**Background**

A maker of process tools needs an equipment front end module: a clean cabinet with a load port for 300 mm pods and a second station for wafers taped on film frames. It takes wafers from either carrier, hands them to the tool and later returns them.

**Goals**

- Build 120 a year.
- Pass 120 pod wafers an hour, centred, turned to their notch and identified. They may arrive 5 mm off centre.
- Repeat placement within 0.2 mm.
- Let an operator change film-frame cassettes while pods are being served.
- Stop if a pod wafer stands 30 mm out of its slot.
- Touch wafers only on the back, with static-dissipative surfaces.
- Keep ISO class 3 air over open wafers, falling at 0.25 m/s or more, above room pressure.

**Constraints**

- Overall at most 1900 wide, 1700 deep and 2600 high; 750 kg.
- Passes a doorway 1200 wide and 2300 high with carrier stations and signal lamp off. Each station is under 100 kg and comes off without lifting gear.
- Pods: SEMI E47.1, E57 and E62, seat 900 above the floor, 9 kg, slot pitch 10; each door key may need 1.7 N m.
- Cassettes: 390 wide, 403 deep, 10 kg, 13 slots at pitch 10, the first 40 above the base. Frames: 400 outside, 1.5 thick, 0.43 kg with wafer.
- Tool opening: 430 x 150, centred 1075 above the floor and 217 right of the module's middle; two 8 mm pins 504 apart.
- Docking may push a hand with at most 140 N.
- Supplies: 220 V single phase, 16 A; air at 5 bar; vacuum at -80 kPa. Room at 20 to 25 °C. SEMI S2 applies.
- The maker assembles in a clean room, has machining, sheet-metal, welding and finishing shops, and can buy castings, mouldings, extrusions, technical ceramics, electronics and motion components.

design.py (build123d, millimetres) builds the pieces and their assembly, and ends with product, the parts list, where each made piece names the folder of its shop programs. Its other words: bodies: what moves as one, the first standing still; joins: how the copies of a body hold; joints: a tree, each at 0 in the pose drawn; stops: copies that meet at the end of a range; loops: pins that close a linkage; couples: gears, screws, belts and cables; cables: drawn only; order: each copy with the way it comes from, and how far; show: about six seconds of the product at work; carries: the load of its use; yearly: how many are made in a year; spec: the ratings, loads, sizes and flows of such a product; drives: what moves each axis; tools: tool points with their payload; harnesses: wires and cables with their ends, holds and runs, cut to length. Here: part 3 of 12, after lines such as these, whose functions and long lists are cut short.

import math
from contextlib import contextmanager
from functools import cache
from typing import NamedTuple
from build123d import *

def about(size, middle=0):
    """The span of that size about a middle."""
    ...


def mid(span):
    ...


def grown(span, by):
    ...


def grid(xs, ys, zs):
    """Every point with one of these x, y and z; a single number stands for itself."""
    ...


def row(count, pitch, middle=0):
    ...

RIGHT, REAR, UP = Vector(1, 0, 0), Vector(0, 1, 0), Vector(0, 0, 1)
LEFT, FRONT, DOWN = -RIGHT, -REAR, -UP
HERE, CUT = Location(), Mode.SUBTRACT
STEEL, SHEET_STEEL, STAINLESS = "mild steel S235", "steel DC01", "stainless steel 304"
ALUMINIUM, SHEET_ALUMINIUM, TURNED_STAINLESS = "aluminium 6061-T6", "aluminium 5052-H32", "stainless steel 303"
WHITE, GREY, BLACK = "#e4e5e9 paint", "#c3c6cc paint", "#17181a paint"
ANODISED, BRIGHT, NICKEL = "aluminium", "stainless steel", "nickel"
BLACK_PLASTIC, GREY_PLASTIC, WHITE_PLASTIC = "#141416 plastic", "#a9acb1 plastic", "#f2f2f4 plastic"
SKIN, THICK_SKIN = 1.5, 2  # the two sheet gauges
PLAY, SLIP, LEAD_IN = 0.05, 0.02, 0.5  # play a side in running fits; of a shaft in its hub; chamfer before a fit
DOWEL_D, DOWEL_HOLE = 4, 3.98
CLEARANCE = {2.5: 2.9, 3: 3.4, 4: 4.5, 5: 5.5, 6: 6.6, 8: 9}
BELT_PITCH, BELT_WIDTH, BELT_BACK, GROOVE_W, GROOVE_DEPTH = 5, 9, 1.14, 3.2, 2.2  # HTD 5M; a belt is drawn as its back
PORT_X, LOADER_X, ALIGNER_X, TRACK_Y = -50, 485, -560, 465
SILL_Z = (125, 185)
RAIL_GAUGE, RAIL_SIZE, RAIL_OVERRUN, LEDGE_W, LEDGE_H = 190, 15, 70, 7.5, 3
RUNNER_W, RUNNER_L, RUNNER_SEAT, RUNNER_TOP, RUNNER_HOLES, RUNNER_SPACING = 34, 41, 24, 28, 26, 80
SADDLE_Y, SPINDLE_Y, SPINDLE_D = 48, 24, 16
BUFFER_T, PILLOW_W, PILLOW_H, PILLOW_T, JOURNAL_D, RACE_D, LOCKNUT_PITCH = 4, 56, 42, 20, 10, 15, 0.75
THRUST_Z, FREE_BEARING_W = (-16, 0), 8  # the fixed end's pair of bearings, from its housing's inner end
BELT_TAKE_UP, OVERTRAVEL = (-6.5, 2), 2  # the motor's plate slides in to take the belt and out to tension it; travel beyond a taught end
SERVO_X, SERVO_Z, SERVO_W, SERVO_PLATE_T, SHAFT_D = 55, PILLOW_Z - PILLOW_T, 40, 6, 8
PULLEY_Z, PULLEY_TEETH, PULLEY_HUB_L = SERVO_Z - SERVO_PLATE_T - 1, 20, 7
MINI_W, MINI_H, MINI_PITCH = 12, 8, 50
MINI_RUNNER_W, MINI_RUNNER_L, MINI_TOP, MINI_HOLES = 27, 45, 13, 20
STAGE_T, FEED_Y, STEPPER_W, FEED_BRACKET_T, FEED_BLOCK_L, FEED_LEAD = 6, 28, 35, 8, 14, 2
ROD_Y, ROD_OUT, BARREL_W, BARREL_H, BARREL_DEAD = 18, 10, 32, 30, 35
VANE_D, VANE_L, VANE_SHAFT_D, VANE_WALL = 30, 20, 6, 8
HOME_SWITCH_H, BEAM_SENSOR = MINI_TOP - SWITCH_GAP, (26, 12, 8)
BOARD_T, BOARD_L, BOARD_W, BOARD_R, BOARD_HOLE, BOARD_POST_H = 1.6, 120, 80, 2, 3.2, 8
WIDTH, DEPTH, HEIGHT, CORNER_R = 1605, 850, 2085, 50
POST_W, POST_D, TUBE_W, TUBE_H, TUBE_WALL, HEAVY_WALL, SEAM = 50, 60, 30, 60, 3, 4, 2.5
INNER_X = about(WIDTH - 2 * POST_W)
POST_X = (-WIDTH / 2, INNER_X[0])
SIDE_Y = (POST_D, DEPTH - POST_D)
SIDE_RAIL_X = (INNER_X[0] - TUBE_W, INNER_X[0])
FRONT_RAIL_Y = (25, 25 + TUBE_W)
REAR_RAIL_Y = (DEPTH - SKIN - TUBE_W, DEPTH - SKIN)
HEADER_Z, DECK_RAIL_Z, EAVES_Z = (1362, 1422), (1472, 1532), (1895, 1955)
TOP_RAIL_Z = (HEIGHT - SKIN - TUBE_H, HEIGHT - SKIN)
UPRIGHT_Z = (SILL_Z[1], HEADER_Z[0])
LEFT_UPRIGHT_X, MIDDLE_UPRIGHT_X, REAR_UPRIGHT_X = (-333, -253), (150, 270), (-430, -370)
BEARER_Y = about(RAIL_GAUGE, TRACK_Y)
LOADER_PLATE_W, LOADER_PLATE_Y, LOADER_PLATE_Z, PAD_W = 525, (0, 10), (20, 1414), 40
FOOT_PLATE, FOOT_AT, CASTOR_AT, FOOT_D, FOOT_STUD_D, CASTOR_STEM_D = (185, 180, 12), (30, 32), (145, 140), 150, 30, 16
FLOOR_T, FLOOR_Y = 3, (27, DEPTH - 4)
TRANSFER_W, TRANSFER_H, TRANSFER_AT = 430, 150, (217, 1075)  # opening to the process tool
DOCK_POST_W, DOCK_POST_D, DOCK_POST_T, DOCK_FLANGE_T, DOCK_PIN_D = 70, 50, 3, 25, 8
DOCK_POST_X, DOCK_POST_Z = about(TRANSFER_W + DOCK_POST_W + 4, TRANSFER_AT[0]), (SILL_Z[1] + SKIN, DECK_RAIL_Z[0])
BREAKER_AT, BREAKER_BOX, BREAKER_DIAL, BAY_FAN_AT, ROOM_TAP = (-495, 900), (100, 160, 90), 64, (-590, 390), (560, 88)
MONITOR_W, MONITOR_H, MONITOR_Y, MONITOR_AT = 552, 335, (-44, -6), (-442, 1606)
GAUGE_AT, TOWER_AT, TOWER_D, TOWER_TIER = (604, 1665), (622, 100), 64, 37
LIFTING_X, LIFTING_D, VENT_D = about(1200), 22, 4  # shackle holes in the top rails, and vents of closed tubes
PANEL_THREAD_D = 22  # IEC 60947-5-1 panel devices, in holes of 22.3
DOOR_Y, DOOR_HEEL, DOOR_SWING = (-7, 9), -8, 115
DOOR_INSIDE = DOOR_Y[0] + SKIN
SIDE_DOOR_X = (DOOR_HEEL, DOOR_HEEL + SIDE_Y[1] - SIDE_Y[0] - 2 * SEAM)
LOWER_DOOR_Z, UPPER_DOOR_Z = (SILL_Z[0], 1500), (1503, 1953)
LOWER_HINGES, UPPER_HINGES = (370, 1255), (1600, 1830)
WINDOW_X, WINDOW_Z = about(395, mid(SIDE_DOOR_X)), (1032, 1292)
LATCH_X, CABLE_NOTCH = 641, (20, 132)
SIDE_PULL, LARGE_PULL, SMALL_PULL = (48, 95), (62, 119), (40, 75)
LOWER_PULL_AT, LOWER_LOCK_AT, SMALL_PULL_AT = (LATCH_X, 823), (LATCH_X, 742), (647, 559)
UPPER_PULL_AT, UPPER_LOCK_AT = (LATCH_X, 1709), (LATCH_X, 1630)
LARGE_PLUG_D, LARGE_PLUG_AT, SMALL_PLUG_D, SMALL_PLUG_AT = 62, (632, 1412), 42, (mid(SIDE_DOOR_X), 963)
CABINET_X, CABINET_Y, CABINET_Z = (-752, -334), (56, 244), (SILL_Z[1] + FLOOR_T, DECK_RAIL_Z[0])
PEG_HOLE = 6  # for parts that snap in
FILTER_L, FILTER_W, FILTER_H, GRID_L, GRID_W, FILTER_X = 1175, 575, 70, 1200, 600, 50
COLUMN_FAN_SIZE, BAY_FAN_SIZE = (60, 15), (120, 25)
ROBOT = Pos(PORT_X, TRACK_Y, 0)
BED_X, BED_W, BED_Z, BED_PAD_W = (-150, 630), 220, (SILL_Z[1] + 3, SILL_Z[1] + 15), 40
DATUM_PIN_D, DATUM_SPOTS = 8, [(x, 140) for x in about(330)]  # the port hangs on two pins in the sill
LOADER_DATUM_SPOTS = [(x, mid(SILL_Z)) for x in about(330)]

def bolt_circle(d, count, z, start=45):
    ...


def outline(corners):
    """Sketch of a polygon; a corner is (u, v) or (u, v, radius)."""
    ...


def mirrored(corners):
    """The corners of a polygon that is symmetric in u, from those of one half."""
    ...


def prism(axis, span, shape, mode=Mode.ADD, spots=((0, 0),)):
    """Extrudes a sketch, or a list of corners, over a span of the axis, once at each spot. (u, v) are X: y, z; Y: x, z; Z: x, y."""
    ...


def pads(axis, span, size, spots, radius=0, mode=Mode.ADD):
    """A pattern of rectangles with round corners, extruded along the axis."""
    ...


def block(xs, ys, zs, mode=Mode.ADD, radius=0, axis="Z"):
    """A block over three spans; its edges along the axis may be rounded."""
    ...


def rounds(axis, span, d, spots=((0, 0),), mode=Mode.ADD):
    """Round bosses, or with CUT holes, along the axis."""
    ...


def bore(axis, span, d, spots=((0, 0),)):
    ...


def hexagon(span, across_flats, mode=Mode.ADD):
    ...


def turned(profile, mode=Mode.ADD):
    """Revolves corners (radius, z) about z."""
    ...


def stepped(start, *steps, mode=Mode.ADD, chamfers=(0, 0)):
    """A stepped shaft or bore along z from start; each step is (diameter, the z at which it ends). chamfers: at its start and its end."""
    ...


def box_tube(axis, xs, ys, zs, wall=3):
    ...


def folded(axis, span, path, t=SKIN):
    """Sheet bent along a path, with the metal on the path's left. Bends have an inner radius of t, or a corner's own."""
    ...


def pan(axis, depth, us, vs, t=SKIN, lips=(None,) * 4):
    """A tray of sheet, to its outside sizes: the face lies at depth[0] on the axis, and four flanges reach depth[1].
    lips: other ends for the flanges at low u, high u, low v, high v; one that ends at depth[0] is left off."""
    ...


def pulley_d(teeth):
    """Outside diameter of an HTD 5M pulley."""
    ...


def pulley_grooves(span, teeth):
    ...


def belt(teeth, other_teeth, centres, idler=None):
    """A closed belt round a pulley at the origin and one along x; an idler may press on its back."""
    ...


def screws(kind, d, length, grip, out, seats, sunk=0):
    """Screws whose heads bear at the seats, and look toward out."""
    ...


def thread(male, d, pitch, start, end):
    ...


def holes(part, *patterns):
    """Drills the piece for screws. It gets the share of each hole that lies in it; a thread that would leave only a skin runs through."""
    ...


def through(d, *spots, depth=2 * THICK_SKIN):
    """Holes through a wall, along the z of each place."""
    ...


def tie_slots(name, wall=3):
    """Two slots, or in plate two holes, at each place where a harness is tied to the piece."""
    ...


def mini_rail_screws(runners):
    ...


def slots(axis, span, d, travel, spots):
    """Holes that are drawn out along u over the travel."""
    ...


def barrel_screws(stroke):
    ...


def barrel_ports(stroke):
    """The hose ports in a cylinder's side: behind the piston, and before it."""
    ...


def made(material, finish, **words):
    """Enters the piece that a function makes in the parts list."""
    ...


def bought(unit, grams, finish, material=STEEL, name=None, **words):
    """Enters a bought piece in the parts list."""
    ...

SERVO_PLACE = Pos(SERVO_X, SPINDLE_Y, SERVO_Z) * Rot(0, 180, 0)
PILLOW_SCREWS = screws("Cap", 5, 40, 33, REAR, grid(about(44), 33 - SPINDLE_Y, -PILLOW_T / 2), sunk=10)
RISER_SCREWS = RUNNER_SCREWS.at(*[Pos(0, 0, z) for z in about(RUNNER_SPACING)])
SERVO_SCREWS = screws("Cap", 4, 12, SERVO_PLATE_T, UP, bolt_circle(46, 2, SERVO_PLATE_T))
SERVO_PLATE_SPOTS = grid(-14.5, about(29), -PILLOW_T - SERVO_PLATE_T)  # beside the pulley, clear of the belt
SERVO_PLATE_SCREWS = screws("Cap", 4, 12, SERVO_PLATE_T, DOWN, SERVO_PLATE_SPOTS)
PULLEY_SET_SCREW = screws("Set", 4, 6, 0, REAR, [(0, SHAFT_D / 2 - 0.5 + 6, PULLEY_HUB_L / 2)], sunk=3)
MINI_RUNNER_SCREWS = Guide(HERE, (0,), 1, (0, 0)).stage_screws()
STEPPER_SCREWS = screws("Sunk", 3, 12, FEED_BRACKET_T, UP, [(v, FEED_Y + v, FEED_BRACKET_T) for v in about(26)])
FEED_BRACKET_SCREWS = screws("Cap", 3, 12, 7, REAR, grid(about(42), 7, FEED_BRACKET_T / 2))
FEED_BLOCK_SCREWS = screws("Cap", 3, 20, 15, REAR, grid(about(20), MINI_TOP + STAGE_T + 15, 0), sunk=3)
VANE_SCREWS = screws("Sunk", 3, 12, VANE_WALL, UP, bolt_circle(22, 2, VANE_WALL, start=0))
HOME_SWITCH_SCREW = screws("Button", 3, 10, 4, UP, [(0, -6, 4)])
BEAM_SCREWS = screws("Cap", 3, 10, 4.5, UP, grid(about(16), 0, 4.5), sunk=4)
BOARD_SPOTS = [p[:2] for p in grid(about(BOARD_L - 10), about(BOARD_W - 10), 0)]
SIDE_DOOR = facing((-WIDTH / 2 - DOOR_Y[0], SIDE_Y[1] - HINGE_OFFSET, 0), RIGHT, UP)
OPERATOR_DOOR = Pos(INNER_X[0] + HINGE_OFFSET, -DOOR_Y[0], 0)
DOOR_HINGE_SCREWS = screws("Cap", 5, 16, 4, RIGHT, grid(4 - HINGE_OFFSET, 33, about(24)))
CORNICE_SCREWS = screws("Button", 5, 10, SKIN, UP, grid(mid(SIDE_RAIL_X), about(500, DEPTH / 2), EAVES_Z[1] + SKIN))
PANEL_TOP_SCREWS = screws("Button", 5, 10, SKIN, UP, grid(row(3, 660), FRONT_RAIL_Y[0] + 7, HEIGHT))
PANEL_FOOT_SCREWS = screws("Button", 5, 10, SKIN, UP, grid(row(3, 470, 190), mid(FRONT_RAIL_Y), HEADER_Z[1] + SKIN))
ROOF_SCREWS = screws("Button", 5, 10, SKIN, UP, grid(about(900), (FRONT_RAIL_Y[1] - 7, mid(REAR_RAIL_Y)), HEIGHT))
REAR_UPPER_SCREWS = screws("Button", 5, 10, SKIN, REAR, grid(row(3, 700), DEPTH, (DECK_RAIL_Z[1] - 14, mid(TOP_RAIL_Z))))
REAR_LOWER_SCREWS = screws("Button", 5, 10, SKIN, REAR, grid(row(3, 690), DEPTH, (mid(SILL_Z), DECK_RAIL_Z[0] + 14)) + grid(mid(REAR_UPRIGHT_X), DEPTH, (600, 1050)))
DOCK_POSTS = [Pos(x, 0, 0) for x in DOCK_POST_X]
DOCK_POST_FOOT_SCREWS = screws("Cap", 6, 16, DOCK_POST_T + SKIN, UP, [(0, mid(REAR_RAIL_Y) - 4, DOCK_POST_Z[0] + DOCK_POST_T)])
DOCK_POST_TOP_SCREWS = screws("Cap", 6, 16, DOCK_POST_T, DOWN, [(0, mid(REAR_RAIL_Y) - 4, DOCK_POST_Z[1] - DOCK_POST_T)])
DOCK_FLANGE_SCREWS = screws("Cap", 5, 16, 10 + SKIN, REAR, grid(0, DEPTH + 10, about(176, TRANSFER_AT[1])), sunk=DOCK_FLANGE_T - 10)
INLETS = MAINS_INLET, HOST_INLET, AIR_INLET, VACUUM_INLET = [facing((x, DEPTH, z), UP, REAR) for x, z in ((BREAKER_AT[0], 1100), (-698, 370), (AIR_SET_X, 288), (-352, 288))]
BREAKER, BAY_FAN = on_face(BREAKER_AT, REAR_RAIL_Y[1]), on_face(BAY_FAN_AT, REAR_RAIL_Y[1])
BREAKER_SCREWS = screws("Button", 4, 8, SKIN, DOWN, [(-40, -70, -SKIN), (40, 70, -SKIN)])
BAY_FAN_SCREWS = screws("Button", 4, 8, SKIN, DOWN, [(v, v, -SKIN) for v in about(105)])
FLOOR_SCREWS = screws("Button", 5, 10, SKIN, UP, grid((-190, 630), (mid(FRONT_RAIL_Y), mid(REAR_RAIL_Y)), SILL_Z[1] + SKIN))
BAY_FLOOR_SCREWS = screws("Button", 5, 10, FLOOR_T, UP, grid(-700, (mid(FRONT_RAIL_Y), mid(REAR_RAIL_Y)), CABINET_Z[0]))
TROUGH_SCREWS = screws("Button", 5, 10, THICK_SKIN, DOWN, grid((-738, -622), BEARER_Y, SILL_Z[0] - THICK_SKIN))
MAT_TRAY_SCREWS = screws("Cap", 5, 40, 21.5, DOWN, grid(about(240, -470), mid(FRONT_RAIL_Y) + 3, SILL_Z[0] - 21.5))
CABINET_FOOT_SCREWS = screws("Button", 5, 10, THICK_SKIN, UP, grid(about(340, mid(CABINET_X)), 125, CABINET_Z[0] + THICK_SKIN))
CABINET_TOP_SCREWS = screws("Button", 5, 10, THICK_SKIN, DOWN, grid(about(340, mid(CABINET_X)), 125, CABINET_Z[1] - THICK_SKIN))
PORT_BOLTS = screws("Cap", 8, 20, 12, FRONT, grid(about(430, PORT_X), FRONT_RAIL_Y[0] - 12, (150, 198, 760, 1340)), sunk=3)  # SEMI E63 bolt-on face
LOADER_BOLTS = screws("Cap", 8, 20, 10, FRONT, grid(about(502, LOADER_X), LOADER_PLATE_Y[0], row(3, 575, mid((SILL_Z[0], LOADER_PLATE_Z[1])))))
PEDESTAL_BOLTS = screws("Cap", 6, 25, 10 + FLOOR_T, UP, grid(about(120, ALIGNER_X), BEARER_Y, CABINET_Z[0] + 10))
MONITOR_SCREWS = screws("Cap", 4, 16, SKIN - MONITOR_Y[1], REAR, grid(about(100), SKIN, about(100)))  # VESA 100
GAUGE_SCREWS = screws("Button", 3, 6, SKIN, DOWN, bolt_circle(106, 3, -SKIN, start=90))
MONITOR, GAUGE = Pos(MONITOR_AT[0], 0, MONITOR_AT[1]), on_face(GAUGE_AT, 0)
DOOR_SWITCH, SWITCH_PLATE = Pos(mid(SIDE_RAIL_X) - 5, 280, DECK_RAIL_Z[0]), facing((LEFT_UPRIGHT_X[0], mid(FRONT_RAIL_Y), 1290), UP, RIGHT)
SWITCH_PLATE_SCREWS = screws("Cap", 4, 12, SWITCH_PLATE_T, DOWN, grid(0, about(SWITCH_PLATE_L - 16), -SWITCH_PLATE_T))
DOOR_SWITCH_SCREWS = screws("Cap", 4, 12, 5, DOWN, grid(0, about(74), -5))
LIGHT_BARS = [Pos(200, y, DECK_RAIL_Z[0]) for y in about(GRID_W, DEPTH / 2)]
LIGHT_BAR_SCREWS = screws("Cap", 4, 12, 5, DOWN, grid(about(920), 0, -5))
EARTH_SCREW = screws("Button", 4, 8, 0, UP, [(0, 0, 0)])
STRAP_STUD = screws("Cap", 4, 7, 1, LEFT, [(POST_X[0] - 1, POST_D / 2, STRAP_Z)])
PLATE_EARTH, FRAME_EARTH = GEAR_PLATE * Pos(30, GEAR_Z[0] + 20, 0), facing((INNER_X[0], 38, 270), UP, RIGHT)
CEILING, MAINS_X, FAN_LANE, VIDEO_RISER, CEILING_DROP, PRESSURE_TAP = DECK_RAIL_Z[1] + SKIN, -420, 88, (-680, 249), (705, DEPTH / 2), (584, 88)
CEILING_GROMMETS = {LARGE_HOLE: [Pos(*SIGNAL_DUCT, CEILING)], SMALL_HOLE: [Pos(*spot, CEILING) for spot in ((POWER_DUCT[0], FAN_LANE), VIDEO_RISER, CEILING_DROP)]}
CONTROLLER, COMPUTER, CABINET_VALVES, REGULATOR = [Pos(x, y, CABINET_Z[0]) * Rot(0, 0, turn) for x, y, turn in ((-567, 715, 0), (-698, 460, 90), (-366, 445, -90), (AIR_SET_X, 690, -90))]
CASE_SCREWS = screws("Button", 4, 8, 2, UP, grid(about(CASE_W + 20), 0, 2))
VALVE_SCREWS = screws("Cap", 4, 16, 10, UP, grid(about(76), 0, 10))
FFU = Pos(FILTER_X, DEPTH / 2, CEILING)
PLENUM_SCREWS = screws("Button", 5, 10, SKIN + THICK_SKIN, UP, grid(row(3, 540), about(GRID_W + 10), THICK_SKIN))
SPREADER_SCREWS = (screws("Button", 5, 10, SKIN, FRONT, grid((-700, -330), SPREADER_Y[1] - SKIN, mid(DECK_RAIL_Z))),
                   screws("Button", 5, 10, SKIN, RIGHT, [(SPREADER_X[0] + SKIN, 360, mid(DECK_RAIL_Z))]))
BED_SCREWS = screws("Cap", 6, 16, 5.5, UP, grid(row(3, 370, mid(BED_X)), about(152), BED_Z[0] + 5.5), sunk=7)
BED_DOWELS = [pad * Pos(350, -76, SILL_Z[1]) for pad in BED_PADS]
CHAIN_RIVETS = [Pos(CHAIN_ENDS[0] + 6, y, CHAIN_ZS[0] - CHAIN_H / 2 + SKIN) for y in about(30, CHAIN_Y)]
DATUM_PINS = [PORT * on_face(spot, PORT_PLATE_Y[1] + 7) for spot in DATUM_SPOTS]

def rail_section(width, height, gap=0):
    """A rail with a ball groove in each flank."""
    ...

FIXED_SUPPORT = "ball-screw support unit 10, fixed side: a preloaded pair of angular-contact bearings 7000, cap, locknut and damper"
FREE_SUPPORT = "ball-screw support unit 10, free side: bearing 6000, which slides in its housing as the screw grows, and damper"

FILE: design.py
def support_housing(bearings, *patterns):
    """A housing with its outer rings, and the damper on which the nut stops."""
    with BuildPart() as part:
        block(about(PILLOW_W), (-SPINDLE_Y, PILLOW_H - SPINDLE_Y), (-PILLOW_T, 0))
        rounds("Z", (0, BUFFER_T), 35)
        stepped(BUFFER_T, (20, 0), (RACE_D + 2 * PLAY, -bearings), (22, -PILLOW_T), mode=CUT)
        holes(part, PILLOW_SCREWS, *patterns)
    return part.part


@bought(FIXED_SUPPORT, 270, "blackened steel", threads=SERVO_PLATE_SCREWS.threads())
def make_fixed_support():
    return support_housing(-THRUST_Z[0], SERVO_PLATE_SCREWS)


@bought(FIXED_SUPPORT, 20, BRIGHT, threads=[thread(False, JOURNAL_D, LOCKNUT_PITCH, (0, 0, THRUST_Z[0]), (0, 0, 0.3 - PILLOW_T))])
def make_fixed_support_rings():
    """The inner rings, and the locknut that clamps them to the screw's shoulder."""
    nut = (0.3 - PILLOW_T, THRUST_Z[0] - PLAY)
    with BuildPart() as part:
        stepped(nut[0], (18, nut[1]), (RACE_D, 0))
        bore("Z", (nut[0], 0), JOURNAL_D)
        pads("Z", (nut[0], nut[1] - 1), (3, 3), bolt_circle(17, 4, 0, start=0), mode=CUT)
    return part.part


@bought(FREE_SUPPORT, 260, "blackened steel")
def make_free_support():
    return support_housing(FREE_BEARING_W)


@bought(FREE_SUPPORT, 8, BRIGHT)
def make_free_support_ring():
    return ring(JOURNAL_D, RACE_D, FREE_BEARING_W)


def runner_pads(slide):
    """The four pads by which a saddle stands on its runners."""
    with Locations(*[slide.saddle() * Pos(spot) for spot in grid(about(RAIL_GAUGE), mid((RUNNER_TOP, SADDLE_Y)), about(RUNNER_SPACING))]):
        Box(RUNNER_W, SADDLE_Y - RUNNER_TOP, RUNNER_SEAT)


@made(ALUMINIUM, ANODISED)
def make_riser():
    """Stands between the runners and the dock plate."""
    with BuildPart() as part:
        block(about(35), (RUNNER_TOP, SADDLE_Y), about(RUNNER_SPACING + RUNNER_SEAT))
        holes(part, RISER_SCREWS)
    return part.part


@made(ALUMINIUM, ANODISED)
def make_servo_plate():
    """Slid in, it gives the 13 mm of slack that lift the belt over a flange."""
    zs, travel = (SERVO_Z - SERVO_PLATE_T, SERVO_Z), [-x for x in BELT_TAKE_UP]
    with BuildPart() as part:
        block((-24, SERVO_X + 22), about(44, SPINDLE_Y), zs, radius=3)
        slots("Z", zs, 14, travel, [(0, SPINDLE_Y)])
        slots("Z", zs, CLEARANCE[4], travel, [(x, SPINDLE_Y + y) for x, y, _ in SERVO_PLATE_SPOTS])
        bore("Z", zs, 30.5, [(SERVO_X, SPINDLE_Y)])
        holes(part, SERVO_SCREWS.at(SERVO_PLACE))
    return part.part


AC_SERVO = "servo motor 200 V 100 W, 0.32 N m, 3000 rpm, with brake and absolute encoder"
DC_SERVO = "servo motor 24 V 50 W, 0.32 N m, 1500 rpm, with brake, encoder and built-in drive"
# On its lead of 16 the dock's motor can push with 100 N at most, under the 140 N that a hand bears, and a hand can push the plate back
DOCK_SERVO = "servo motor 24 V 15 W, 0.1 N m, 0.3 N m peak, with absolute encoder and built-in drive"
SERVO_TORQUES = {"Servo": 0.32, "Port servo": 0.32, "Dock servo": 0.1}


@bought(AC_SERVO, 680, BLACK, ALUMINIUM, threads=SERVO_SCREWS.threads())
@bought(DC_SERVO, 680, BLACK, ALUMINIUM, name="Port servo case", threads=SERVO_SCREWS.threads())
@bought(DOCK_SERVO, 480, BLACK, ALUMINIUM, name="Dock servo case", threads=SERVO_SCREWS.threads())
def make_servo_case():
    with BuildPart() as part:
        block(about(SERVO_W), about(SERVO_W), (-85, 0), radius=3)
        stepped(-110, (38, -85), (30, 2.5))  # encoder cap and pilot
        bore("Z", (-30, 2.5), SHAFT_D + 2 * PLAY)
        holes(part, SERVO_SCREWS)
    return part.part


@bought(AC_SERVO, 22, BRIGHT)
@bought(DC_SERVO, 22, BRIGHT, name="Port servo shaft")
@bought(DOCK_SERVO, 22, BRIGHT, name="Dock servo shaft")
def make_servo_shaft():
    with BuildPart() as part:
        rounds("Z", (-29.9, 25), SHAFT_D)
        block(about(SHAFT_D), (SHAFT_D / 2 - 0.5, SHAFT_D), (5, 25), CUT)
    return part.part


@bought("timing pulley HTD 5M, 20 teeth, bore 8", 28, ANODISED, ALUMINIUM, threads=[thread(False, 4, 0.7, (0, 11, PULLEY_HUB_L / 2), (0, 4, PULLEY_HUB_L / 2))])
def make_drive_pulley():
    teeth_z = (PULLEY_HUB_L + 1, PULLEY_HUB_L + BELT_WIDTH + 2)
    with BuildPart() as part:
        stepped(0, (22, PULLEY_HUB_L), (35, teeth_z[0]), (pulley_d(PULLEY_TEETH), teeth_z[1]), (35, teeth_z[1] + 1))
        pulley_grooves(teeth_z, PULLEY_TEETH)
        bore("Z", (0, teeth_z[1] + 1), SHAFT_D)
        holes(part, PULLEY_SET_SCREW)
    return part.part


@bought("timing belt HTD 210-5M-9", 8, "black rubber", "rubber PU")
def make_drive_belt():
    return belt(PULLEY_TEETH, PULLEY_TEETH, SERVO_X)


# ---- Small drives ----

MINI_GUIDE = "miniature rail guide size 12, stainless"
STEPPER = "stepper motor NEMA 14 x 52, 24 V 1.2 A, 0.3 N m, with lead screw Tr6x2 and nut"
VANE = "vane actuator size 10, 90 degrees, 0.12 N m at 5 bar, with two position switches"


@bought(MINI_GUIDE, 45, BRIGHT, STAINLESS)
def make_short_rail(runners=1):
    with BuildPart() as part:
        prism("Z", about(75 * runners - 5), rail_section(MINI_W, MINI_H))
        holes(part, mini_rail_screws(runners))
    return part.part


@bought(MINI_GUIDE, 95, BRIGHT, STAINLESS)
def make_long_rail():
    return make_short_rail(2)


@bought(MINI_GUIDE, 54, BRIGHT, STAINLESS, threads=MINI_RUNNER_SCREWS.threads())
def make_mini_runner():
    with BuildPart() as part:
        block(about(MINI_RUNNER_W), (3, MINI_TOP), about(MINI_RUNNER_L))
        prism("Z", about(MINI_RUNNER_L), rail_section(MINI_W, MINI_H, PLAY), CUT)
        holes(part, MINI_RUNNER_SCREWS)
    return part.part


@bought(STEPPER, 310, BLACK, threads=STEPPER_SCREWS.threads())
def make_stepper_case():
    """In the port's door its 200 N on two arms of 20 give each key 2 N m; a SEMI E62 door may ask for 1.7."""
    with BuildPart() as part:
        block(about(STEPPER_W), about(STEPPER_W, FEED_Y), (-52, 0), radius=1.5)
        rounds("Z", (0, 2), 22, [(0, FEED_Y)])
        bore("Z", (-25, 2), 6 + 2 * PLAY, [(0, FEED_Y)])
        holes(part, STEPPER_SCREWS)
    return part.part


@bought(STEPPER, 30, BRIGHT, STAINLESS)
def make_stepper_screw():
    with BuildPart() as part:
        rounds("Z", (-24.9, 70), 6, [(0, FEED_Y)])
    return part.part


FEED_NUT_THREAD = [thread(True, 10, 1, (0, FEED_Y, FEED_BLOCK_L / 2), (0, FEED_Y, -5))]


@bought(STEPPER, 9, "brass", "phosphor bronze", threads=FEED_NUT_THREAD)
def make_stepper_nut():
    with BuildPart() as part:
        rounds("Z", (-5, FEED_BLOCK_L / 2), 10, [(0, FEED_Y)])
        rounds("Z", (FEED_BLOCK_L / 2, 10), 14, [(0, FEED_Y)])
        bore("Z", about(20), 6 + 2 * PLAY, [(0, FEED_Y)])
    return part.part


@made(ALUMINIUM, ANODISED)
def make_feed_bracket():
    with BuildPart() as part:
        prism("Z", (0, FEED_BRACKET_T), mirrored([(25, 0), (25, 7), (17, 7), (17, FEED_Y + 17)]))
        bore("Z", (0, FEED_BRACKET_T), 22.2, [(0, FEED_Y)])  # NEMA 14 pilot
        holes(part, STEPPER_SCREWS, FEED_BRACKET_SCREWS)
    return part.part


@made(ALUMINIUM, ANODISED)
def make_feed_block():
    with BuildPart() as part:
        block(about(30), about(18, FEED_Y), about(FEED_BLOCK_L))
        bore("Z", about(FEED_BLOCK_L), 10, [(0, FEED_Y)])  # M10x1
        holes(part, FEED_BLOCK_SCREWS)
    return part.part


def barrel(stroke):
    """Body of a block cylinder of 16 bore. The rod has a flat, so it can't turn."""
    with BuildPart() as part:
        block(about(BARREL_W), (0, BARREL_H), (-stroke - BARREL_DEAD, 0), radius=1)
        bore("Z", (-15, 0), 8 + 2 * PLAY, [(0, ROD_Y)])
        block(about(8), (ROD_Y + 3.5 + PLAY, ROD_Y + 5), (-15, 0))
        bore("Z", (-21 - stroke, -15), 16 + 2 * PLAY, [(0, ROD_Y)])
        bore("X", (-BARREL_W / 2, 0), 3, [p[1:] for p in barrel_ports(stroke)])
        holes(part, barrel_screws(stroke))
    return part.part


ROD_THREAD = [thread(False, 4, 0.7, (0, ROD_Y, ROD_OUT), (0, ROD_Y, ROD_OUT - 10))]


def piston_rod(stroke):
    with BuildPart() as part:
        rounds("Z", (-15 - stroke, ROD_OUT), 8, [(0, ROD_Y)])
        block(about(8), (ROD_Y + 3.5, ROD_Y + 5), (-15 - stroke, ROD_OUT), CUT)
        rounds("Z", (-21 - stroke, -15 - stroke), 16, [(0, ROD_Y)])
        bore("Z", (ROD_OUT - 10, ROD_OUT), 4, [(0, ROD_Y)])
    return part.part


@bought(VANE, 35, ANODISED, ALUMINIUM, threads=VANE_SCREWS.threads())
def make_vane_case():
    with BuildPart() as part:
        rounds("Z", (-VANE_L, 0), VANE_D)
        bore("Z", (-15, 0), VANE_SHAFT_D + 2 * PLAY)
        holes(part, VANE_SCREWS)
    return part.part


@bought(VANE, 8, BRIGHT, STAINLESS)
def make_vane_shaft():
    with BuildPart() as part:
        rounds("Z", (-14.9, VANE_WALL + 9), VANE_SHAFT_D)
        block(about(VANE_SHAFT_D), (VANE_SHAFT_D / 2 - 0.5, VANE_SHAFT_D), (VANE_WALL, VANE_WALL + 9), CUT)
    return part.part


@bought("inductive proximity switch 24 V, two wires, top sensing, 2.5 mm", 8, BLACK_PLASTIC, "PBT-GF30")
def make_home_switch():
    """At the end of its travel a steel stage covers the whole head, 1 over it; the switch is sure to see that at 2."""
    with BuildPart() as part:
        prism("X", about(8), [(-12, 0), (12, 0), (12, HOME_SWITCH_H), (0, HOME_SWITCH_H), (0, 4), (-12, 4)])
        holes(part, HOME_SWITCH_SCREW)
    return part.part


@bought("retro-reflective light barrier 24 V, side view, 0.5 m", 6, BLACK_PLASTIC, "PBT-GF30")
def make_beam_sensor():
    """Looks down across the pod's mouth; a wafer that stands out breaks the beam and holds the door."""
    length, height, depth = BEAM_SENSOR
    with BuildPart() as part:
        block(about(length), about(height), (0, depth), radius=1)
        bore("Y", about(1, -height / 2), 5, [(0, depth / 2)])
        holes(part, BEAM_SCREWS)
    return part.part


@bought("prismatic reflector 16 x 10, self-adhesive", 0.2, WHITE_PLASTIC, "acrylic")
def make_reflector():
    with BuildPart() as part:
        block(about(16), about(10), (0, 1))
    return part.part


def fan_frame(size, depth, pattern):
    """An axial fan's frame; the air leaves through the finger guard in its foot."""
    with BuildPart() as part:
        block(about(size), about(size), (0, depth), radius=4)
        bore("Z", (0, depth), size - 3)
        pads("Z", (0, 1.5), (size - 2, 1), [(0, y) for y in row(size // 8, 7)])
        stepped(0, (0.4 * size, 2), (0.3 * size, depth - 4))
        holes(part, pattern)
    return part.part


def fan_wheel(size, depth):
    with BuildPart() as part:
        rounds("Z", (2 + PLAY, depth - 1), 0.4 * size)
        with Locations(*[Rot(0, 0, turn) * Pos(0.32 * size, 0, depth / 2 + 1) * Rot(35, 0, 0) for turn in row(5, 72)]):
            Box(0.26 * size, 0.7 * depth, 1)
        bore("Z", (2, depth - 4 + PLAY), 0.3 * size + 2 * PLAY)
    return part.part


@made("FR4", "#1d6b3a plastic")
def make_control_board():
    """A module's controller: 24 V in, serial link, sensor inputs, stepper and valve outputs."""
    with BuildPart() as part:
        block(about(BOARD_L), about(BOARD_W), (0, BOARD_T), radius=BOARD_R)
        bore("Z", (0, BOARD_T), BOARD_HOLE, BOARD_SPOTS)
    return part.part


@bought("snap-lock board support 8 high, with an M3 stud", 1, WHITE_PLASTIC, "PA66", threads=[thread(True, 3, 0.5, (0, 0, 0), (0, 0, -5))])
def make_board_post():
    top, r = BOARD_POST_H + BOARD_T + PLAY, BOARD_HOLE / 2
    with BuildPart() as part:
        turned([(0, -5), (1.5, -5), (1.5, top), (r + 0.4, top), (1, top + 2.5), (0, top + 2.5)])
        hexagon((0, BOARD_POST_H), 5.5)
        block(about(1), about(8), (3, top + 3), CUT)
    return part.part


# ---- Welded frame ----

def post(ys, *patterns):
    """A corner post, its top cut round for the cap."""
    x, z = INNER_X[0], HEIGHT - CORNER_R
    with BuildPart() as part:
        box_tube("Z", POST_X, ys, (SILL_Z[0], HEIGHT))
        with BuildSketch(Plane.XZ.offset(-ys[0])):
            with Locations((x, z)):
                Rectangle(CORNER_R, CORNER_R, align=(Align.MAX, Align.MIN))
                Circle(CORNER_R - TUBE_WALL, mode=CUT)
        extrude(amount=-POST_D, mode=CUT)
        holes(part, *patterns)
    return part.part


@made(STEEL, WHITE)
def make_latch_post():
    return post((0, POST_D), DOOR_HINGE_SCREWS.at(*[OPERATOR_DOOR * Pos(0, 0, z) for z in LOWER_HINGES]), EARTH_SCREW.at(FRAME_EARTH), STRAP_STUD)


@bought("earth bonding socket for a wrist strap's 4 mm plug, M4 stud", 8, WHITE_PLASTIC, "brass C360", threads=[thread(True, 4, 0.7, (0, 0, 0), (0, 0, -6))])
def make_strap_socket():
    with BuildPart() as part:
        turned([(0, -6), (2, -6), (2, 0), (7, 0), (7, 16, 2), (2, 16), (2, 2), (0, 2)])
    return part.part


@made(STEEL, WHITE)
def make_hinge_post():
    return post((SIDE_Y[1], DEPTH), DOOR_HINGE_SCREWS.at(*[SIDE_DOOR * Pos(0, 0, z) for z in LOWER_HINGES + UPPER_HINGES]))


@made(STEEL, WHITE)
def make_post_cap():
    with BuildPart() as part:
        with BuildSketch(Plane.XZ):
            Circle(CORNER_R)
            Circle(CORNER_R - TUBE_WALL, mode=CUT)
            Rectangle(CORNER_R, CORNER_R, align=(Align.MAX, Align.MIN), mode=Mode.INTERSECT)
        extrude(amount=-POST_D)
    return part.part

def member(axis, xs, ys, zs, *patterns, wall=TUBE_WALL):
    """A length of tube with its tapped holes. One that has none gets a vent for welding."""
    with BuildPart() as part:
        box_tube(axis, xs, ys, zs, wall)
        if patterns:
            holes(part, *patterns)
        elif axis == "Z":
            bore("Y", (mid(ys), ys[1]), VENT_D, [(mid(xs), zs[0] + 40)])
        else:
            bore("Z", (zs[0], mid(zs)), VENT_D, [(mid(xs), mid(ys))])
    return part.part


def top_rail(ys, *patterns):
    """With the roof off, the machine is slung by a shackle in each end of both top rails."""
    with BuildPart() as part:
        box_tube("X", INNER_X, ys, TOP_RAIL_Z)
        bore("Y", ys, LIFTING_D, [(x, mid(TOP_RAIL_Z)) for x in LIFTING_X])
        holes(part, *patterns)
    return part.part


@made(STEEL, WHITE)
def make_side_sill():
    return member("Y", SIDE_RAIL_X, SIDE_Y, SILL_Z)


@made(STEEL, WHITE)
def make_side_rail():
    return member("Y", SIDE_RAIL_X, SIDE_Y, DECK_RAIL_Z, DOOR_SWITCH_SCREWS.at(DOOR_SWITCH), SPREADER_SCREWS[1])


@made(STEEL, WHITE)
def make_eaves_rail():
    return member("Y", SIDE_RAIL_X, SIDE_Y, EAVES_Z, CORNICE_SCREWS)


@made(STEEL, WHITE)
def make_front_sill():
    with BuildPart() as part:
        add(member("X", INNER_X, FRONT_RAIL_Y, SILL_Z, FLOOR_SCREWS, BAY_FLOOR_SCREWS, PORT_BOLTS, MAT_TRAY_SCREWS, wall=HEAVY_WALL))
        through(DATUM_PIN_D - SLIP, *DATUM_PINS, depth=8)
    return part.part


@made(STEEL, WHITE)
def make_header():
    return member("X", INNER_X, FRONT_RAIL_Y, HEADER_Z, PANEL_FOOT_SCREWS)


@made(STEEL, WHITE)
def make_front_top_rail():
    return top_rail(FRONT_RAIL_Y, PANEL_TOP_SCREWS, ROOF_SCREWS)


@made(STEEL, WHITE)
def make_rear_sill():
    return member("X", INNER_X, REAR_RAIL_Y, SILL_Z, FLOOR_SCREWS, BAY_FLOOR_SCREWS, REAR_LOWER_SCREWS, DOCK_POST_FOOT_SCREWS.at(*DOCK_POSTS))


@made(STEEL, WHITE)
def make_rear_rail():
    return member("X", INNER_X, REAR_RAIL_Y, DECK_RAIL_Z, REAR_LOWER_SCREWS, REAR_UPPER_SCREWS, DOCK_POST_TOP_SCREWS.at(*DOCK_POSTS))


@made(STEEL, WHITE)
def make_rear_top_rail():
    return top_rail(REAR_RAIL_Y, REAR_UPPER_SCREWS, ROOF_SCREWS)


@made(STEEL, WHITE)
def make_front_bearer(y=BEARER_Y[0]):
    return member("X", INNER_X, about(TUBE_H, y), SILL_Z, BED_SCREWS.at(ROBOT), PEDESTAL_BOLTS, TROUGH_SCREWS, wall=HEAVY_WALL)


@made(STEEL, WHITE)
def make_rear_bearer():
    return make_front_bearer(BEARER_Y[1])


@made(STEEL, WHITE)
def make_front_grid_rail(bar=LIGHT_BARS[0]):
    """With the cross rails, a 1200 x 600 ceiling grid."""
    return member("X", INNER_X, about(TUBE_W, bar.position.Y), DECK_RAIL_Z, PLENUM_SCREWS.at(FFU), LIGHT_BAR_SCREWS.at(bar), CABINET_TOP_SCREWS, SPREADER_SCREWS[0])


@made(STEEL, WHITE)
def make_rear_grid_rail():
    return make_front_grid_rail(LIGHT_BARS[1])


@made(STEEL, WHITE)
def make_cross_rail():
    return member("Y", about(TUBE_W), about(GRID_W - TUBE_W), about(TUBE_H))


@made(STEEL, WHITE)
def make_left_upright():
    spare = screws("Cap", 8, 10, 1, FRONT, [(-297, FRONT_RAIL_Y[0] - 1, 1353)])  # for a wider port
    return member("Z", LEFT_UPRIGHT_X, FRONT_RAIL_Y, UPRIGHT_Z, PORT_BOLTS, spare, SWITCH_PLATE_SCREWS.at(SWITCH_PLATE), wall=HEAVY_WALL)


@made(STEEL, WHITE)
def make_middle_upright():
    return member("Z", MIDDLE_UPRIGHT_X, FRONT_RAIL_Y, UPRIGHT_Z, PORT_BOLTS, wall=HEAVY_WALL)


@made(STEEL, WHITE)
def make_right_upright():
    return member("Z", (INNER_X[1] - TUBE_H, INNER_X[1]), FRONT_RAIL_Y, UPRIGHT_Z)


@made(STEEL, WHITE)
def make_rear_upright():
    return member("Z", REAR_UPRIGHT_X, REAR_RAIL_Y, (SILL_Z[1], DECK_RAIL_Z[0]), REAR_LOWER_SCREWS)


PAD_Y, PAD_Z = (LOADER_PLATE_Y[1], FRONT_RAIL_Y[0]), (SILL_Z[0], LOADER_PLATE_Z[1])
PAD_CENTRE = Pos(LOADER_X, 0, mid(PAD_Z))


@made(STEEL, WHITE)
def make_loader_pad():
    with BuildPart() as part:
        block((LOADER_PLATE_W / 2 - PAD_W, LOADER_PLATE_W / 2), PAD_Y, about(PAD_Z[1] - PAD_Z[0]))
        holes(part, LOADER_BOLTS.seen_from(PAD_CENTRE))
    return part.part


@made(STEEL, WHITE)
def make_cross_pad():
    """The loader hangs on two datum pins in the lower one."""
    with BuildPart() as part:
        block(about(LOADER_PLATE_W - 2 * PAD_W), PAD_Y, about(PAD_W))
        bore("Y", PAD_Y, DATUM_PIN_D - SLIP, [(x, 0) for x, _ in LOADER_DATUM_SPOTS])
    return part.part


@made(STEEL, WHITE)
def make_bed_pad():
    """Both pads are milled flat in one cut on the welded frame, and the robot's bed lies on them."""
    with BuildPart() as part:
        block(BED_X, (-BED_W / 2, BED_PAD_W - BED_W / 2), (SILL_Z[1], BED_Z[0]))
        through(DOWEL_HOLE, BED_DOWELS[0])
        holes(part, BED_SCREWS)
    return part.part


@made(STEEL, WHITE)
def make_strike_plate():
    """A lock's cam turns behind it; one more guides the port onto its bolts."""
    with BuildPart() as part:
        block(about(30), about(94), (0, 4), radius=2)
    return part.part


@made(STEEL, GREY, threads=[thread(False, d, 2, *grid(*spot, about(FOOT_PLATE[2]))) for d, spot in ((FOOT_STUD_D, FOOT_AT), (CASTOR_STEM_D, CASTOR_AT))])
def make_foot_plate():
    length, width, thick = FOOT_PLATE
    with BuildPart() as part:
        prism("Z", about(thick), [(0, 0, 3), (POST_W, 0, 3), (POST_W, 12, 3), (length, 12, 3), (length, width, 3), (110, width, 3), (0, 70, 3)])
        bore("Z", about(thick), FOOT_STUD_D, [FOOT_AT])  # M30x2
        bore("Z", about(thick), CASTOR_STEM_D, [CASTOR_AT])  # M16
    return part.part


@bought("levelling foot M30x2 with its locknut, pad 150, stainless", 3030, "chrome", STAINLESS, threads=[thread(True, FOOT_STUD_D, 2, (0, 0, 160), (0, 0, 50))])
def make_levelling_foot():
    top = SILL_Z[0] - FOOT_PLATE[2]
    with BuildPart() as part:
        hexagon((top - 15, top), 46)
        turned([(0, top - 15), (23, top - 15), (27, top - 11.8), (27, top - 3.2), (23, top), (0, top)], Mode.INTERSECT)
        turned([(0, 0), (FOOT_D / 2, 0), (FOOT_D / 2, 14, 3), (52, 15), (42, 27, 12), (FOOT_STUD_D / 2, 32), (FOOT_STUD_D / 2, 160), (0, 160)])
        hexagon((30, 44), 34)
    return part.part


CASTOR = "stem castor 75 mm, M16, 250 kg"
CASTOR_AXLE = (0, -65)


@bought(CASTOR, 420, "zinc steel", threads=[thread(True, CASTOR_STEM_D, 2, (0, 0, 0), (0, 0, 20))])
def make_castor_fork():
    with BuildPart() as part:
        prism("X", about(40), mirrored([(32, 0), (32, -20), (12, CASTOR_AXLE[1] - 12, 8)]))
        block(about(33), about(70), (-90, -20), CUT)
        stepped(-12, (78, 0), (CASTOR_STEM_D, 20))
        rounds("X", about(44), 10, [CASTOR_AXLE])
    return part.part


@bought(CASTOR, 160, BLACK_PLASTIC, "PA6")
def make_castor_wheel():
    with BuildPart() as part:
        rounds("X", about(32), 75, [CASTOR_AXLE])
        fillet(part.edges().filter_by(GeomType.CIRCLE), 4)
        bore("X", about(32), 10 + 2 * PLAY, [CASTOR_AXLE])
    return part.part


# ---- Panels and floors ----

@made(SHEET_STEEL, WHITE)
def make_cornice():
    x = -WIDTH / 2
    with BuildPart() as part:
        folded("Y", grown(SIDE_Y, -1.5), [(x + CORNER_R + 1, HEIGHT), (x, HEIGHT, CORNER_R - SKIN), (x, EAVES_Z[1]), (SIDE_RAIL_X[1], EAVES_Z[1])])
        holes(part, CORNICE_SCREWS)
    return part.part


@made(SHEET_STEEL, WHITE)
def make_front_panel():
    with BuildPart() as part:
        pan("Y", (0, 22), grown(INNER_X, -SEAM), (HEADER_Z[1], HEIGHT), lips=(None, None, 52, 39))
        bore("Y", (0, SKIN), 92, [GAUGE_AT])
        bore("Y", (0, SKIN), 50, [MONITOR_AT])  # the monitor's cables
        holes(part, PANEL_TOP_SCREWS, PANEL_FOOT_SCREWS, MONITOR_SCREWS.at(MONITOR), GAUGE_SCREWS.at(GAUGE))
    return part.part


@made(SHEET_STEEL, WHITE)
def make_roof():
    left, right = grown(INNER_X, -SEAM)
    zs = (HEIGHT - SKIN, HEIGHT)
    with BuildPart() as part:
        folded("Y", (FRONT_RAIL_Y[1] + 3, REAR_RAIL_Y[0] - 3), [(right, HEIGHT - 25), (right, HEIGHT), (left, HEIGHT), (left, HEIGHT - 25)])
        block(grown((left, right), -2 * SKIN), (40, DEPTH), zs)
        slots = [p[:2] for p in grid(row(8, 120, FILTER_X), row(14, 30, DEPTH / 2), 0)]  # air intake
        pads("Z", zs, (100, 11), slots, mode=CUT)
        bore("Z", zs, PANEL_THREAD_D + 0.3, [TOWER_AT])
        bore("Z", zs, 5.8, [ROOM_TAP])  # the pressure transmitter's reference
        holes(part, ROOF_SCREWS)
    return part.part


@made(SHEET_STEEL, WHITE)
def make_upper_rear_panel():
    with BuildPart() as part:
        block(grown(INNER_X, -1), (REAR_RAIL_Y[1], DEPTH), (mid(DECK_RAIL_Z) + 1, TOP_RAIL_Z[1] - 0.5))
        holes(part, REAR_UPPER_SCREWS)
    return part.part


@made(SHEET_STEEL, WHITE)
def make_lower_rear_panel():
    ys = (REAR_RAIL_Y[1], DEPTH)
    with BuildPart() as part:
        block(grown(INNER_X, -1), ys, (SILL_Z[0], mid(DECK_RAIL_Z) - 1))
        pads("Y", ys, (TRANSFER_W, TRANSFER_H), [TRANSFER_AT], 10, CUT)
        bore("Y", ys, PANEL_THREAD_D + 0.3, [(p.position.X, p.position.Z) for p in INLETS])
        bore("Y", ys, BREAKER_DIAL + 2, [BREAKER_AT])
        bore("Y", ys, BAY_FAN_SIZE[0] - 4, [BAY_FAN_AT])
        holes(part, REAR_LOWER_SCREWS, DOCK_FLANGE_SCREWS.at(*DOCK_POSTS), BREAKER_SCREWS.at(BREAKER), BAY_FAN_SCREWS.at(BAY_FAN))
    return part.part


@made(SHEET_STEEL, WHITE)
def make_dock_post():
    """One on each side of the tool's opening carries the dock flange. They are bolted in once the robot is inside."""
    with BuildPart() as part:
        pan("Y", (REAR_RAIL_Y[1], REAR_RAIL_Y[1] - DOCK_POST_D), about(DOCK_POST_W), DOCK_POST_Z, DOCK_POST_T)
        holes(part, DOCK_POST_FOOT_SCREWS, DOCK_POST_TOP_SCREWS, DOCK_FLANGE_SCREWS)
    return part.part


@made(ALUMINIUM, ANODISED)
def make_dock_flange():
    """The process tool's gasket bears on it. Two pins of the tool locate in it, and four M6 draw it up."""
    ys, level = (DEPTH, DEPTH + DOCK_FLANGE_T), TRANSFER_AT[1]
    with BuildPart() as part:
        pads("Y", ys, (TRANSFER_W + 110, TRANSFER_H + 70), [TRANSFER_AT], 10)
        pads("Y", ys, (TRANSFER_W, TRANSFER_H), [TRANSFER_AT], 10, CUT)
        bore("Y", ys, DOCK_PIN_D + 2 * PLAY, [(DOCK_POST_X[0], level)])
        slots("Y", ys, DOCK_PIN_D + 2 * PLAY, about(4), [(DOCK_POST_X[1], level)])
        holes(part, DOCK_FLANGE_SCREWS.at(*DOCK_POSTS), screws("Cap", 6, 12, 0, REAR, grid(DOCK_POST_X, ys[1], about(100, level))))
    return part.part


BAY_FAN_UNIT = "axial fan 120 x 25, brushless motor 24 V 5 W, 50 l/s, with finger guard"


@bought(BAY_FAN_UNIT, 120, BLACK_PLASTIC, "PBT-GF30", threads=BAY_FAN_SCREWS.threads())
def make_bay_fan_frame():
    return fan_frame(*BAY_FAN_SIZE, BAY_FAN_SCREWS)


@bought(BAY_FAN_UNIT, 60, BLACK_PLASTIC, "PBT-GF30")
def make_bay_fan_wheel():
    return fan_wheel(*BAY_FAN_SIZE)


@made(STAINLESS, BRIGHT)
def make_slotted_floor():
    """The clean air leaves through it."""
    zs = (SILL_Z[1], SILL_Z[1] + SKIN)
    with BuildPart() as part:
        block((LEFT_UPRIGHT_X[0], INNER_X[1] - 1), FLOOR_Y, zs)
        for xs in (LEFT_UPRIGHT_X, MIDDLE_UPRIGHT_X, (INNER_X[1] - TUBE_H, INNER_X[1])):
            block(grown(xs, 5), grown(FRONT_RAIL_Y, 5), zs, CUT)
        block([x + PORT_X for x in grown(BED_X, 2)], about(BED_W + 4, TRACK_Y), zs, CUT)
        pads("Z", zs, (150, 11), [p[:2] for p in grid(row(6, 172, 209), row(12, 22, 200) + row(3, 22, 613) + row(4, 22, 766), 0)], mode=CUT)
        through(3, *[ROBOT * p for p in CHAIN_RIVETS])
        holes(part, FLOOR_SCREWS, DOCK_POST_FOOT_SCREWS.at(*DOCK_POSTS))
    return part.part


@made(SHEET_STEEL, WHITE)
def make_bay_floor():
    zs = (SILL_Z[1], CABINET_Z[0])
    with BuildPart() as part:
        block(CABINET_X, FLOOR_Y, zs)
        block(grown(REAR_UPRIGHT_X, 5), grown(REAR_RAIL_Y, 5), zs, CUT)
        block(about(200, -470), (70, 110), zs, CUT, radius=5)  # cooling air
        block(about(50, -668), about(20, 264), zs, CUT, radius=5)  # for lines that come up through the trough
        pads("Z", zs, (60, 8), grid((-600, -525, -375), (258, 272, 312, 326), 0) + grid(-375, (610, 624, 638, 770, 784, 798), 0), mode=CUT)  # the bay's air leaves downward
        tie_slots("Bay floor")
        holes(part, BAY_FLOOR_SCREWS, CABINET_FOOT_SCREWS, PEDESTAL_BOLTS, CASE_SCREWS.at(CONTROLLER, COMPUTER), VALVE_SCREWS.at(CABINET_VALVES, REGULATOR))
    return part.part


@made(SHEET_STEEL, "#6b6e72 paint")
def make_cable_trough():
    top, bottom, (left, right) = SILL_Z[0], 60, about(90, -680)
    with BuildPart() as part:
        folded("Y", about(350, DEPTH / 2), [(left - 23, top - THICK_SKIN), (left, top - THICK_SKIN), (left, bottom), (right, bottom),
                                            (right, top - THICK_SKIN), (right + 23, top - THICK_SKIN)], THICK_SKIN)
        holes(part, TROUGH_SCREWS)
    return part.part


MAT_X, MAT_Y, MAT_Z = about(290, -470), (30, 130), (SILL_Z[0] - 20, SILL_Z[0])


@bought("filter mat G3 in a frame, 290 x 100 x 20", 110, "#232a63 plastic", "PP")
def make_filter_mat():
    with BuildPart() as part:
        block(MAT_X, MAT_Y, MAT_Z)
        block(grown(MAT_X, -20), grown(MAT_Y, -22), (MAT_Z[0] + 5, MAT_Z[1]), CUT)
        holes(part, MAT_TRAY_SCREWS)
    return part.part


@made(SHEET_STEEL, GREY)
def make_mat_tray():
    top, (front, rear) = MAT_Z[0], MAT_Y
    with BuildPart() as part:
        folded("X", grown(MAT_X, -5), [(rear, top - 17), (rear, top), (front, top), (front, top - 17)])
        pads("Z", (top - SKIN, top), (11, 50), [(x, mid(MAT_Y)) for x in row(11, 20, mid(MAT_X))], mode=CUT)
        holes(part, MAT_TRAY_SCREWS)
    return part.part


@made(STAINLESS, BRIGHT)
def make_ceiling_deck():
    with BuildPart() as part:
        block(about(INNER_X[1] * 2 - 10, -FILTER_X), about(DEPTH - 5), (-SKIN, 0))
        block(about(FILTER_L - 40), about(FILTER_W - 40), (-SKIN, 0), CUT, radius=5)
        for d, spots in {**CEILING_GROMMETS, 5.8: [Pos(*PRESSURE_TAP, CEILING)]}.items():
            through(d, *[FFU.inverse() * p for p in spots])
        tie_slots("Ceiling deck")
        holes(part, PLENUM_SCREWS)
    return part.part


# ---- Doors and their fittings ----

def pull_opening(size, spot, ys=(DOOR_Y[0], DOOR_INSIDE)):
    pads("Y", ys, (size[0] - 11.8, size[1] - 11.8), [spot], mode=CUT)


def pocket_pull(width, height):
    """A snap-in pocket handle for sheet of 1.5."""
    x = width / 2 - 6
    with BuildPart() as part:
        block(about(width), about(height), (0, 2), radius=3)
        block(about(width - 12), about(height - 12), (-14, 0), radius=2)
        prism("Y", about(height / 2), mirrored([(x + 0.6, -SKIN), (x, -6)]))  # barbs
        block(about(width - 15), about(height - 15), (-12.5, 2), CUT, radius=1)
    return part.part


@bought("snap-in pocket handle 48 x 95", 14, BLACK_PLASTIC, "ABS")
def make_side_pull():
    return pocket_pull(*SIDE_PULL)


@bought("snap-in pocket handle 62 x 119", 21, BLACK_PLASTIC, "ABS")
@bought("snap-in pocket handle 62 x 119, white", 21, WHITE_PLASTIC, "ABS", name="Tray pull")
def make_large_pull():
    return pocket_pull(*LARGE_PULL)


@bought("snap-in pocket handle 40 x 75", 10, "#d5d7db plastic", "ABS")
def make_small_pull():
    return pocket_pull(*SMALL_PULL)


def snap_plug(d, t=SKIN):
    """A hollow plug with a barbed skirt, for a hole 4 smaller than its head."""
    r = d / 2 - 2.1
    with BuildPart() as part:
        turned([(0, 2), (d / 2, 2, 1.5), (d / 2, 0), (r, 0), (r, -t), (r + 0.5, -t), (r - 0.2, -t - 4), (r - 1.2, -t - 4), (r - 1.2, 0), (0, 0)])
    return part.part


def snap_pegs(spots, z, t, ramp=0):
    """Split, barbed pegs under a face at z, for holes in sheet of that thickness. With a ramp behind the barb they pull out by hand."""
    r = PEG_HOLE / 2 - 0.1
    for spot in spots:
        add(Pos(spot.position.X, spot.position.Y, z) * revolve(Plane.XZ * outline([(0, 0), (r, 0), (r, -t), (r + 0.5, -t - ramp), (r - 0.6, -t - 4), (0, -t - 4)]), Axis.Z, mode=Mode.PRIVATE))
    pads("Z", (z - t - 4, z), (PEG_HOLE + 2, PEG_HOLE / 2), [tuple(spot.position) for spot in spots], mode=CUT)


@bought("snap-in blanking plug for a hole of 58", 8, BLACK_PLASTIC, "PA6")
def make_large_plug():
    return snap_plug(LARGE_PLUG_D)


@bought("snap-in blanking plug for a hole of 38", 4, BLACK_PLASTIC, "PA6")
def make_small_plug():
    return snap_plug(SMALL_PLUG_D)


@made(SHEET_STEEL, WHITE)
def make_lower_door():
    face = (DOOR_Y[0], DOOR_INSIDE)
    edge, foot = SIDE_DOOR_X[1], LOWER_DOOR_Z[0]
    with BuildPart() as part:
        pan("Y", DOOR_Y, SIDE_DOOR_X, LOWER_DOOR_Z)
        block(WINDOW_X, face, WINDOW_Z, CUT, radius=16, axis="Y")
        block((edge - CABLE_NOTCH[0], edge), DOOR_Y, (foot, foot + CABLE_NOTCH[1]), CUT)
        pull_opening(SIDE_PULL, LOWER_PULL_AT)
        pull_opening(SMALL_PULL[::-1], SMALL_PULL_AT)
        bore("Y", face, PANEL_THREAD_D + 0.3, [LOWER_LOCK_AT])
        bore("Y", face, LARGE_PLUG_D - 4, [LARGE_PLUG_AT])
        bore("Y", face, SMALL_PLUG_D - 4, [SMALL_PLUG_AT])
    return part.part


@made(SHEET_STEEL, WHITE)
def make_upper_door():
    with BuildPart() as part:
        pan("Y", DOOR_Y, SIDE_DOOR_X, UPPER_DOOR_Z)
        pull_opening(SIDE_PULL, UPPER_PULL_AT)
        bore("Y", DOOR_Y, PANEL_THREAD_D + 0.3, [UPPER_LOCK_AT])
    return part.part


@made("PC ESD", "#25273d plastic")
def make_door_window():
    with BuildPart() as part:
        block(grown(WINDOW_X, 20), (DOOR_INSIDE, DOOR_INSIDE + 4), grown(WINDOW_Z, 20), radius=10, axis="Y")
    return part.part


def door_seal(length, reach):
    with BuildPart() as part:
        block((30, 30 + length), (DOOR_INSIDE, reach + DOOR_Y[0]), about(15))
    return part.part


@made("foam", "grey rubber")
def make_side_door_seal():
    return door_seal(660, POST_W - TUBE_W)


@made("foam", "grey rubber")
def make_front_door_seal():
    return door_seal(380, FRONT_RAIL_Y[0])


@made("rubber EPDM", "black rubber")
def make_cable_entry():
    """Closes the lower door's notch, through which a pendant's cable can leave."""
    x = -WIDTH / 2
    with BuildPart() as part:
        block((x - 2, x), (35, POST_D + CABLE_NOTCH[0]), (SILL_Z[0], SILL_Z[0] + CABLE_NOTCH[1] - 2))
    return part.part


DOOR_HINGE = "concealed enclosure hinge, 115 degrees, with weld-on door leaf"
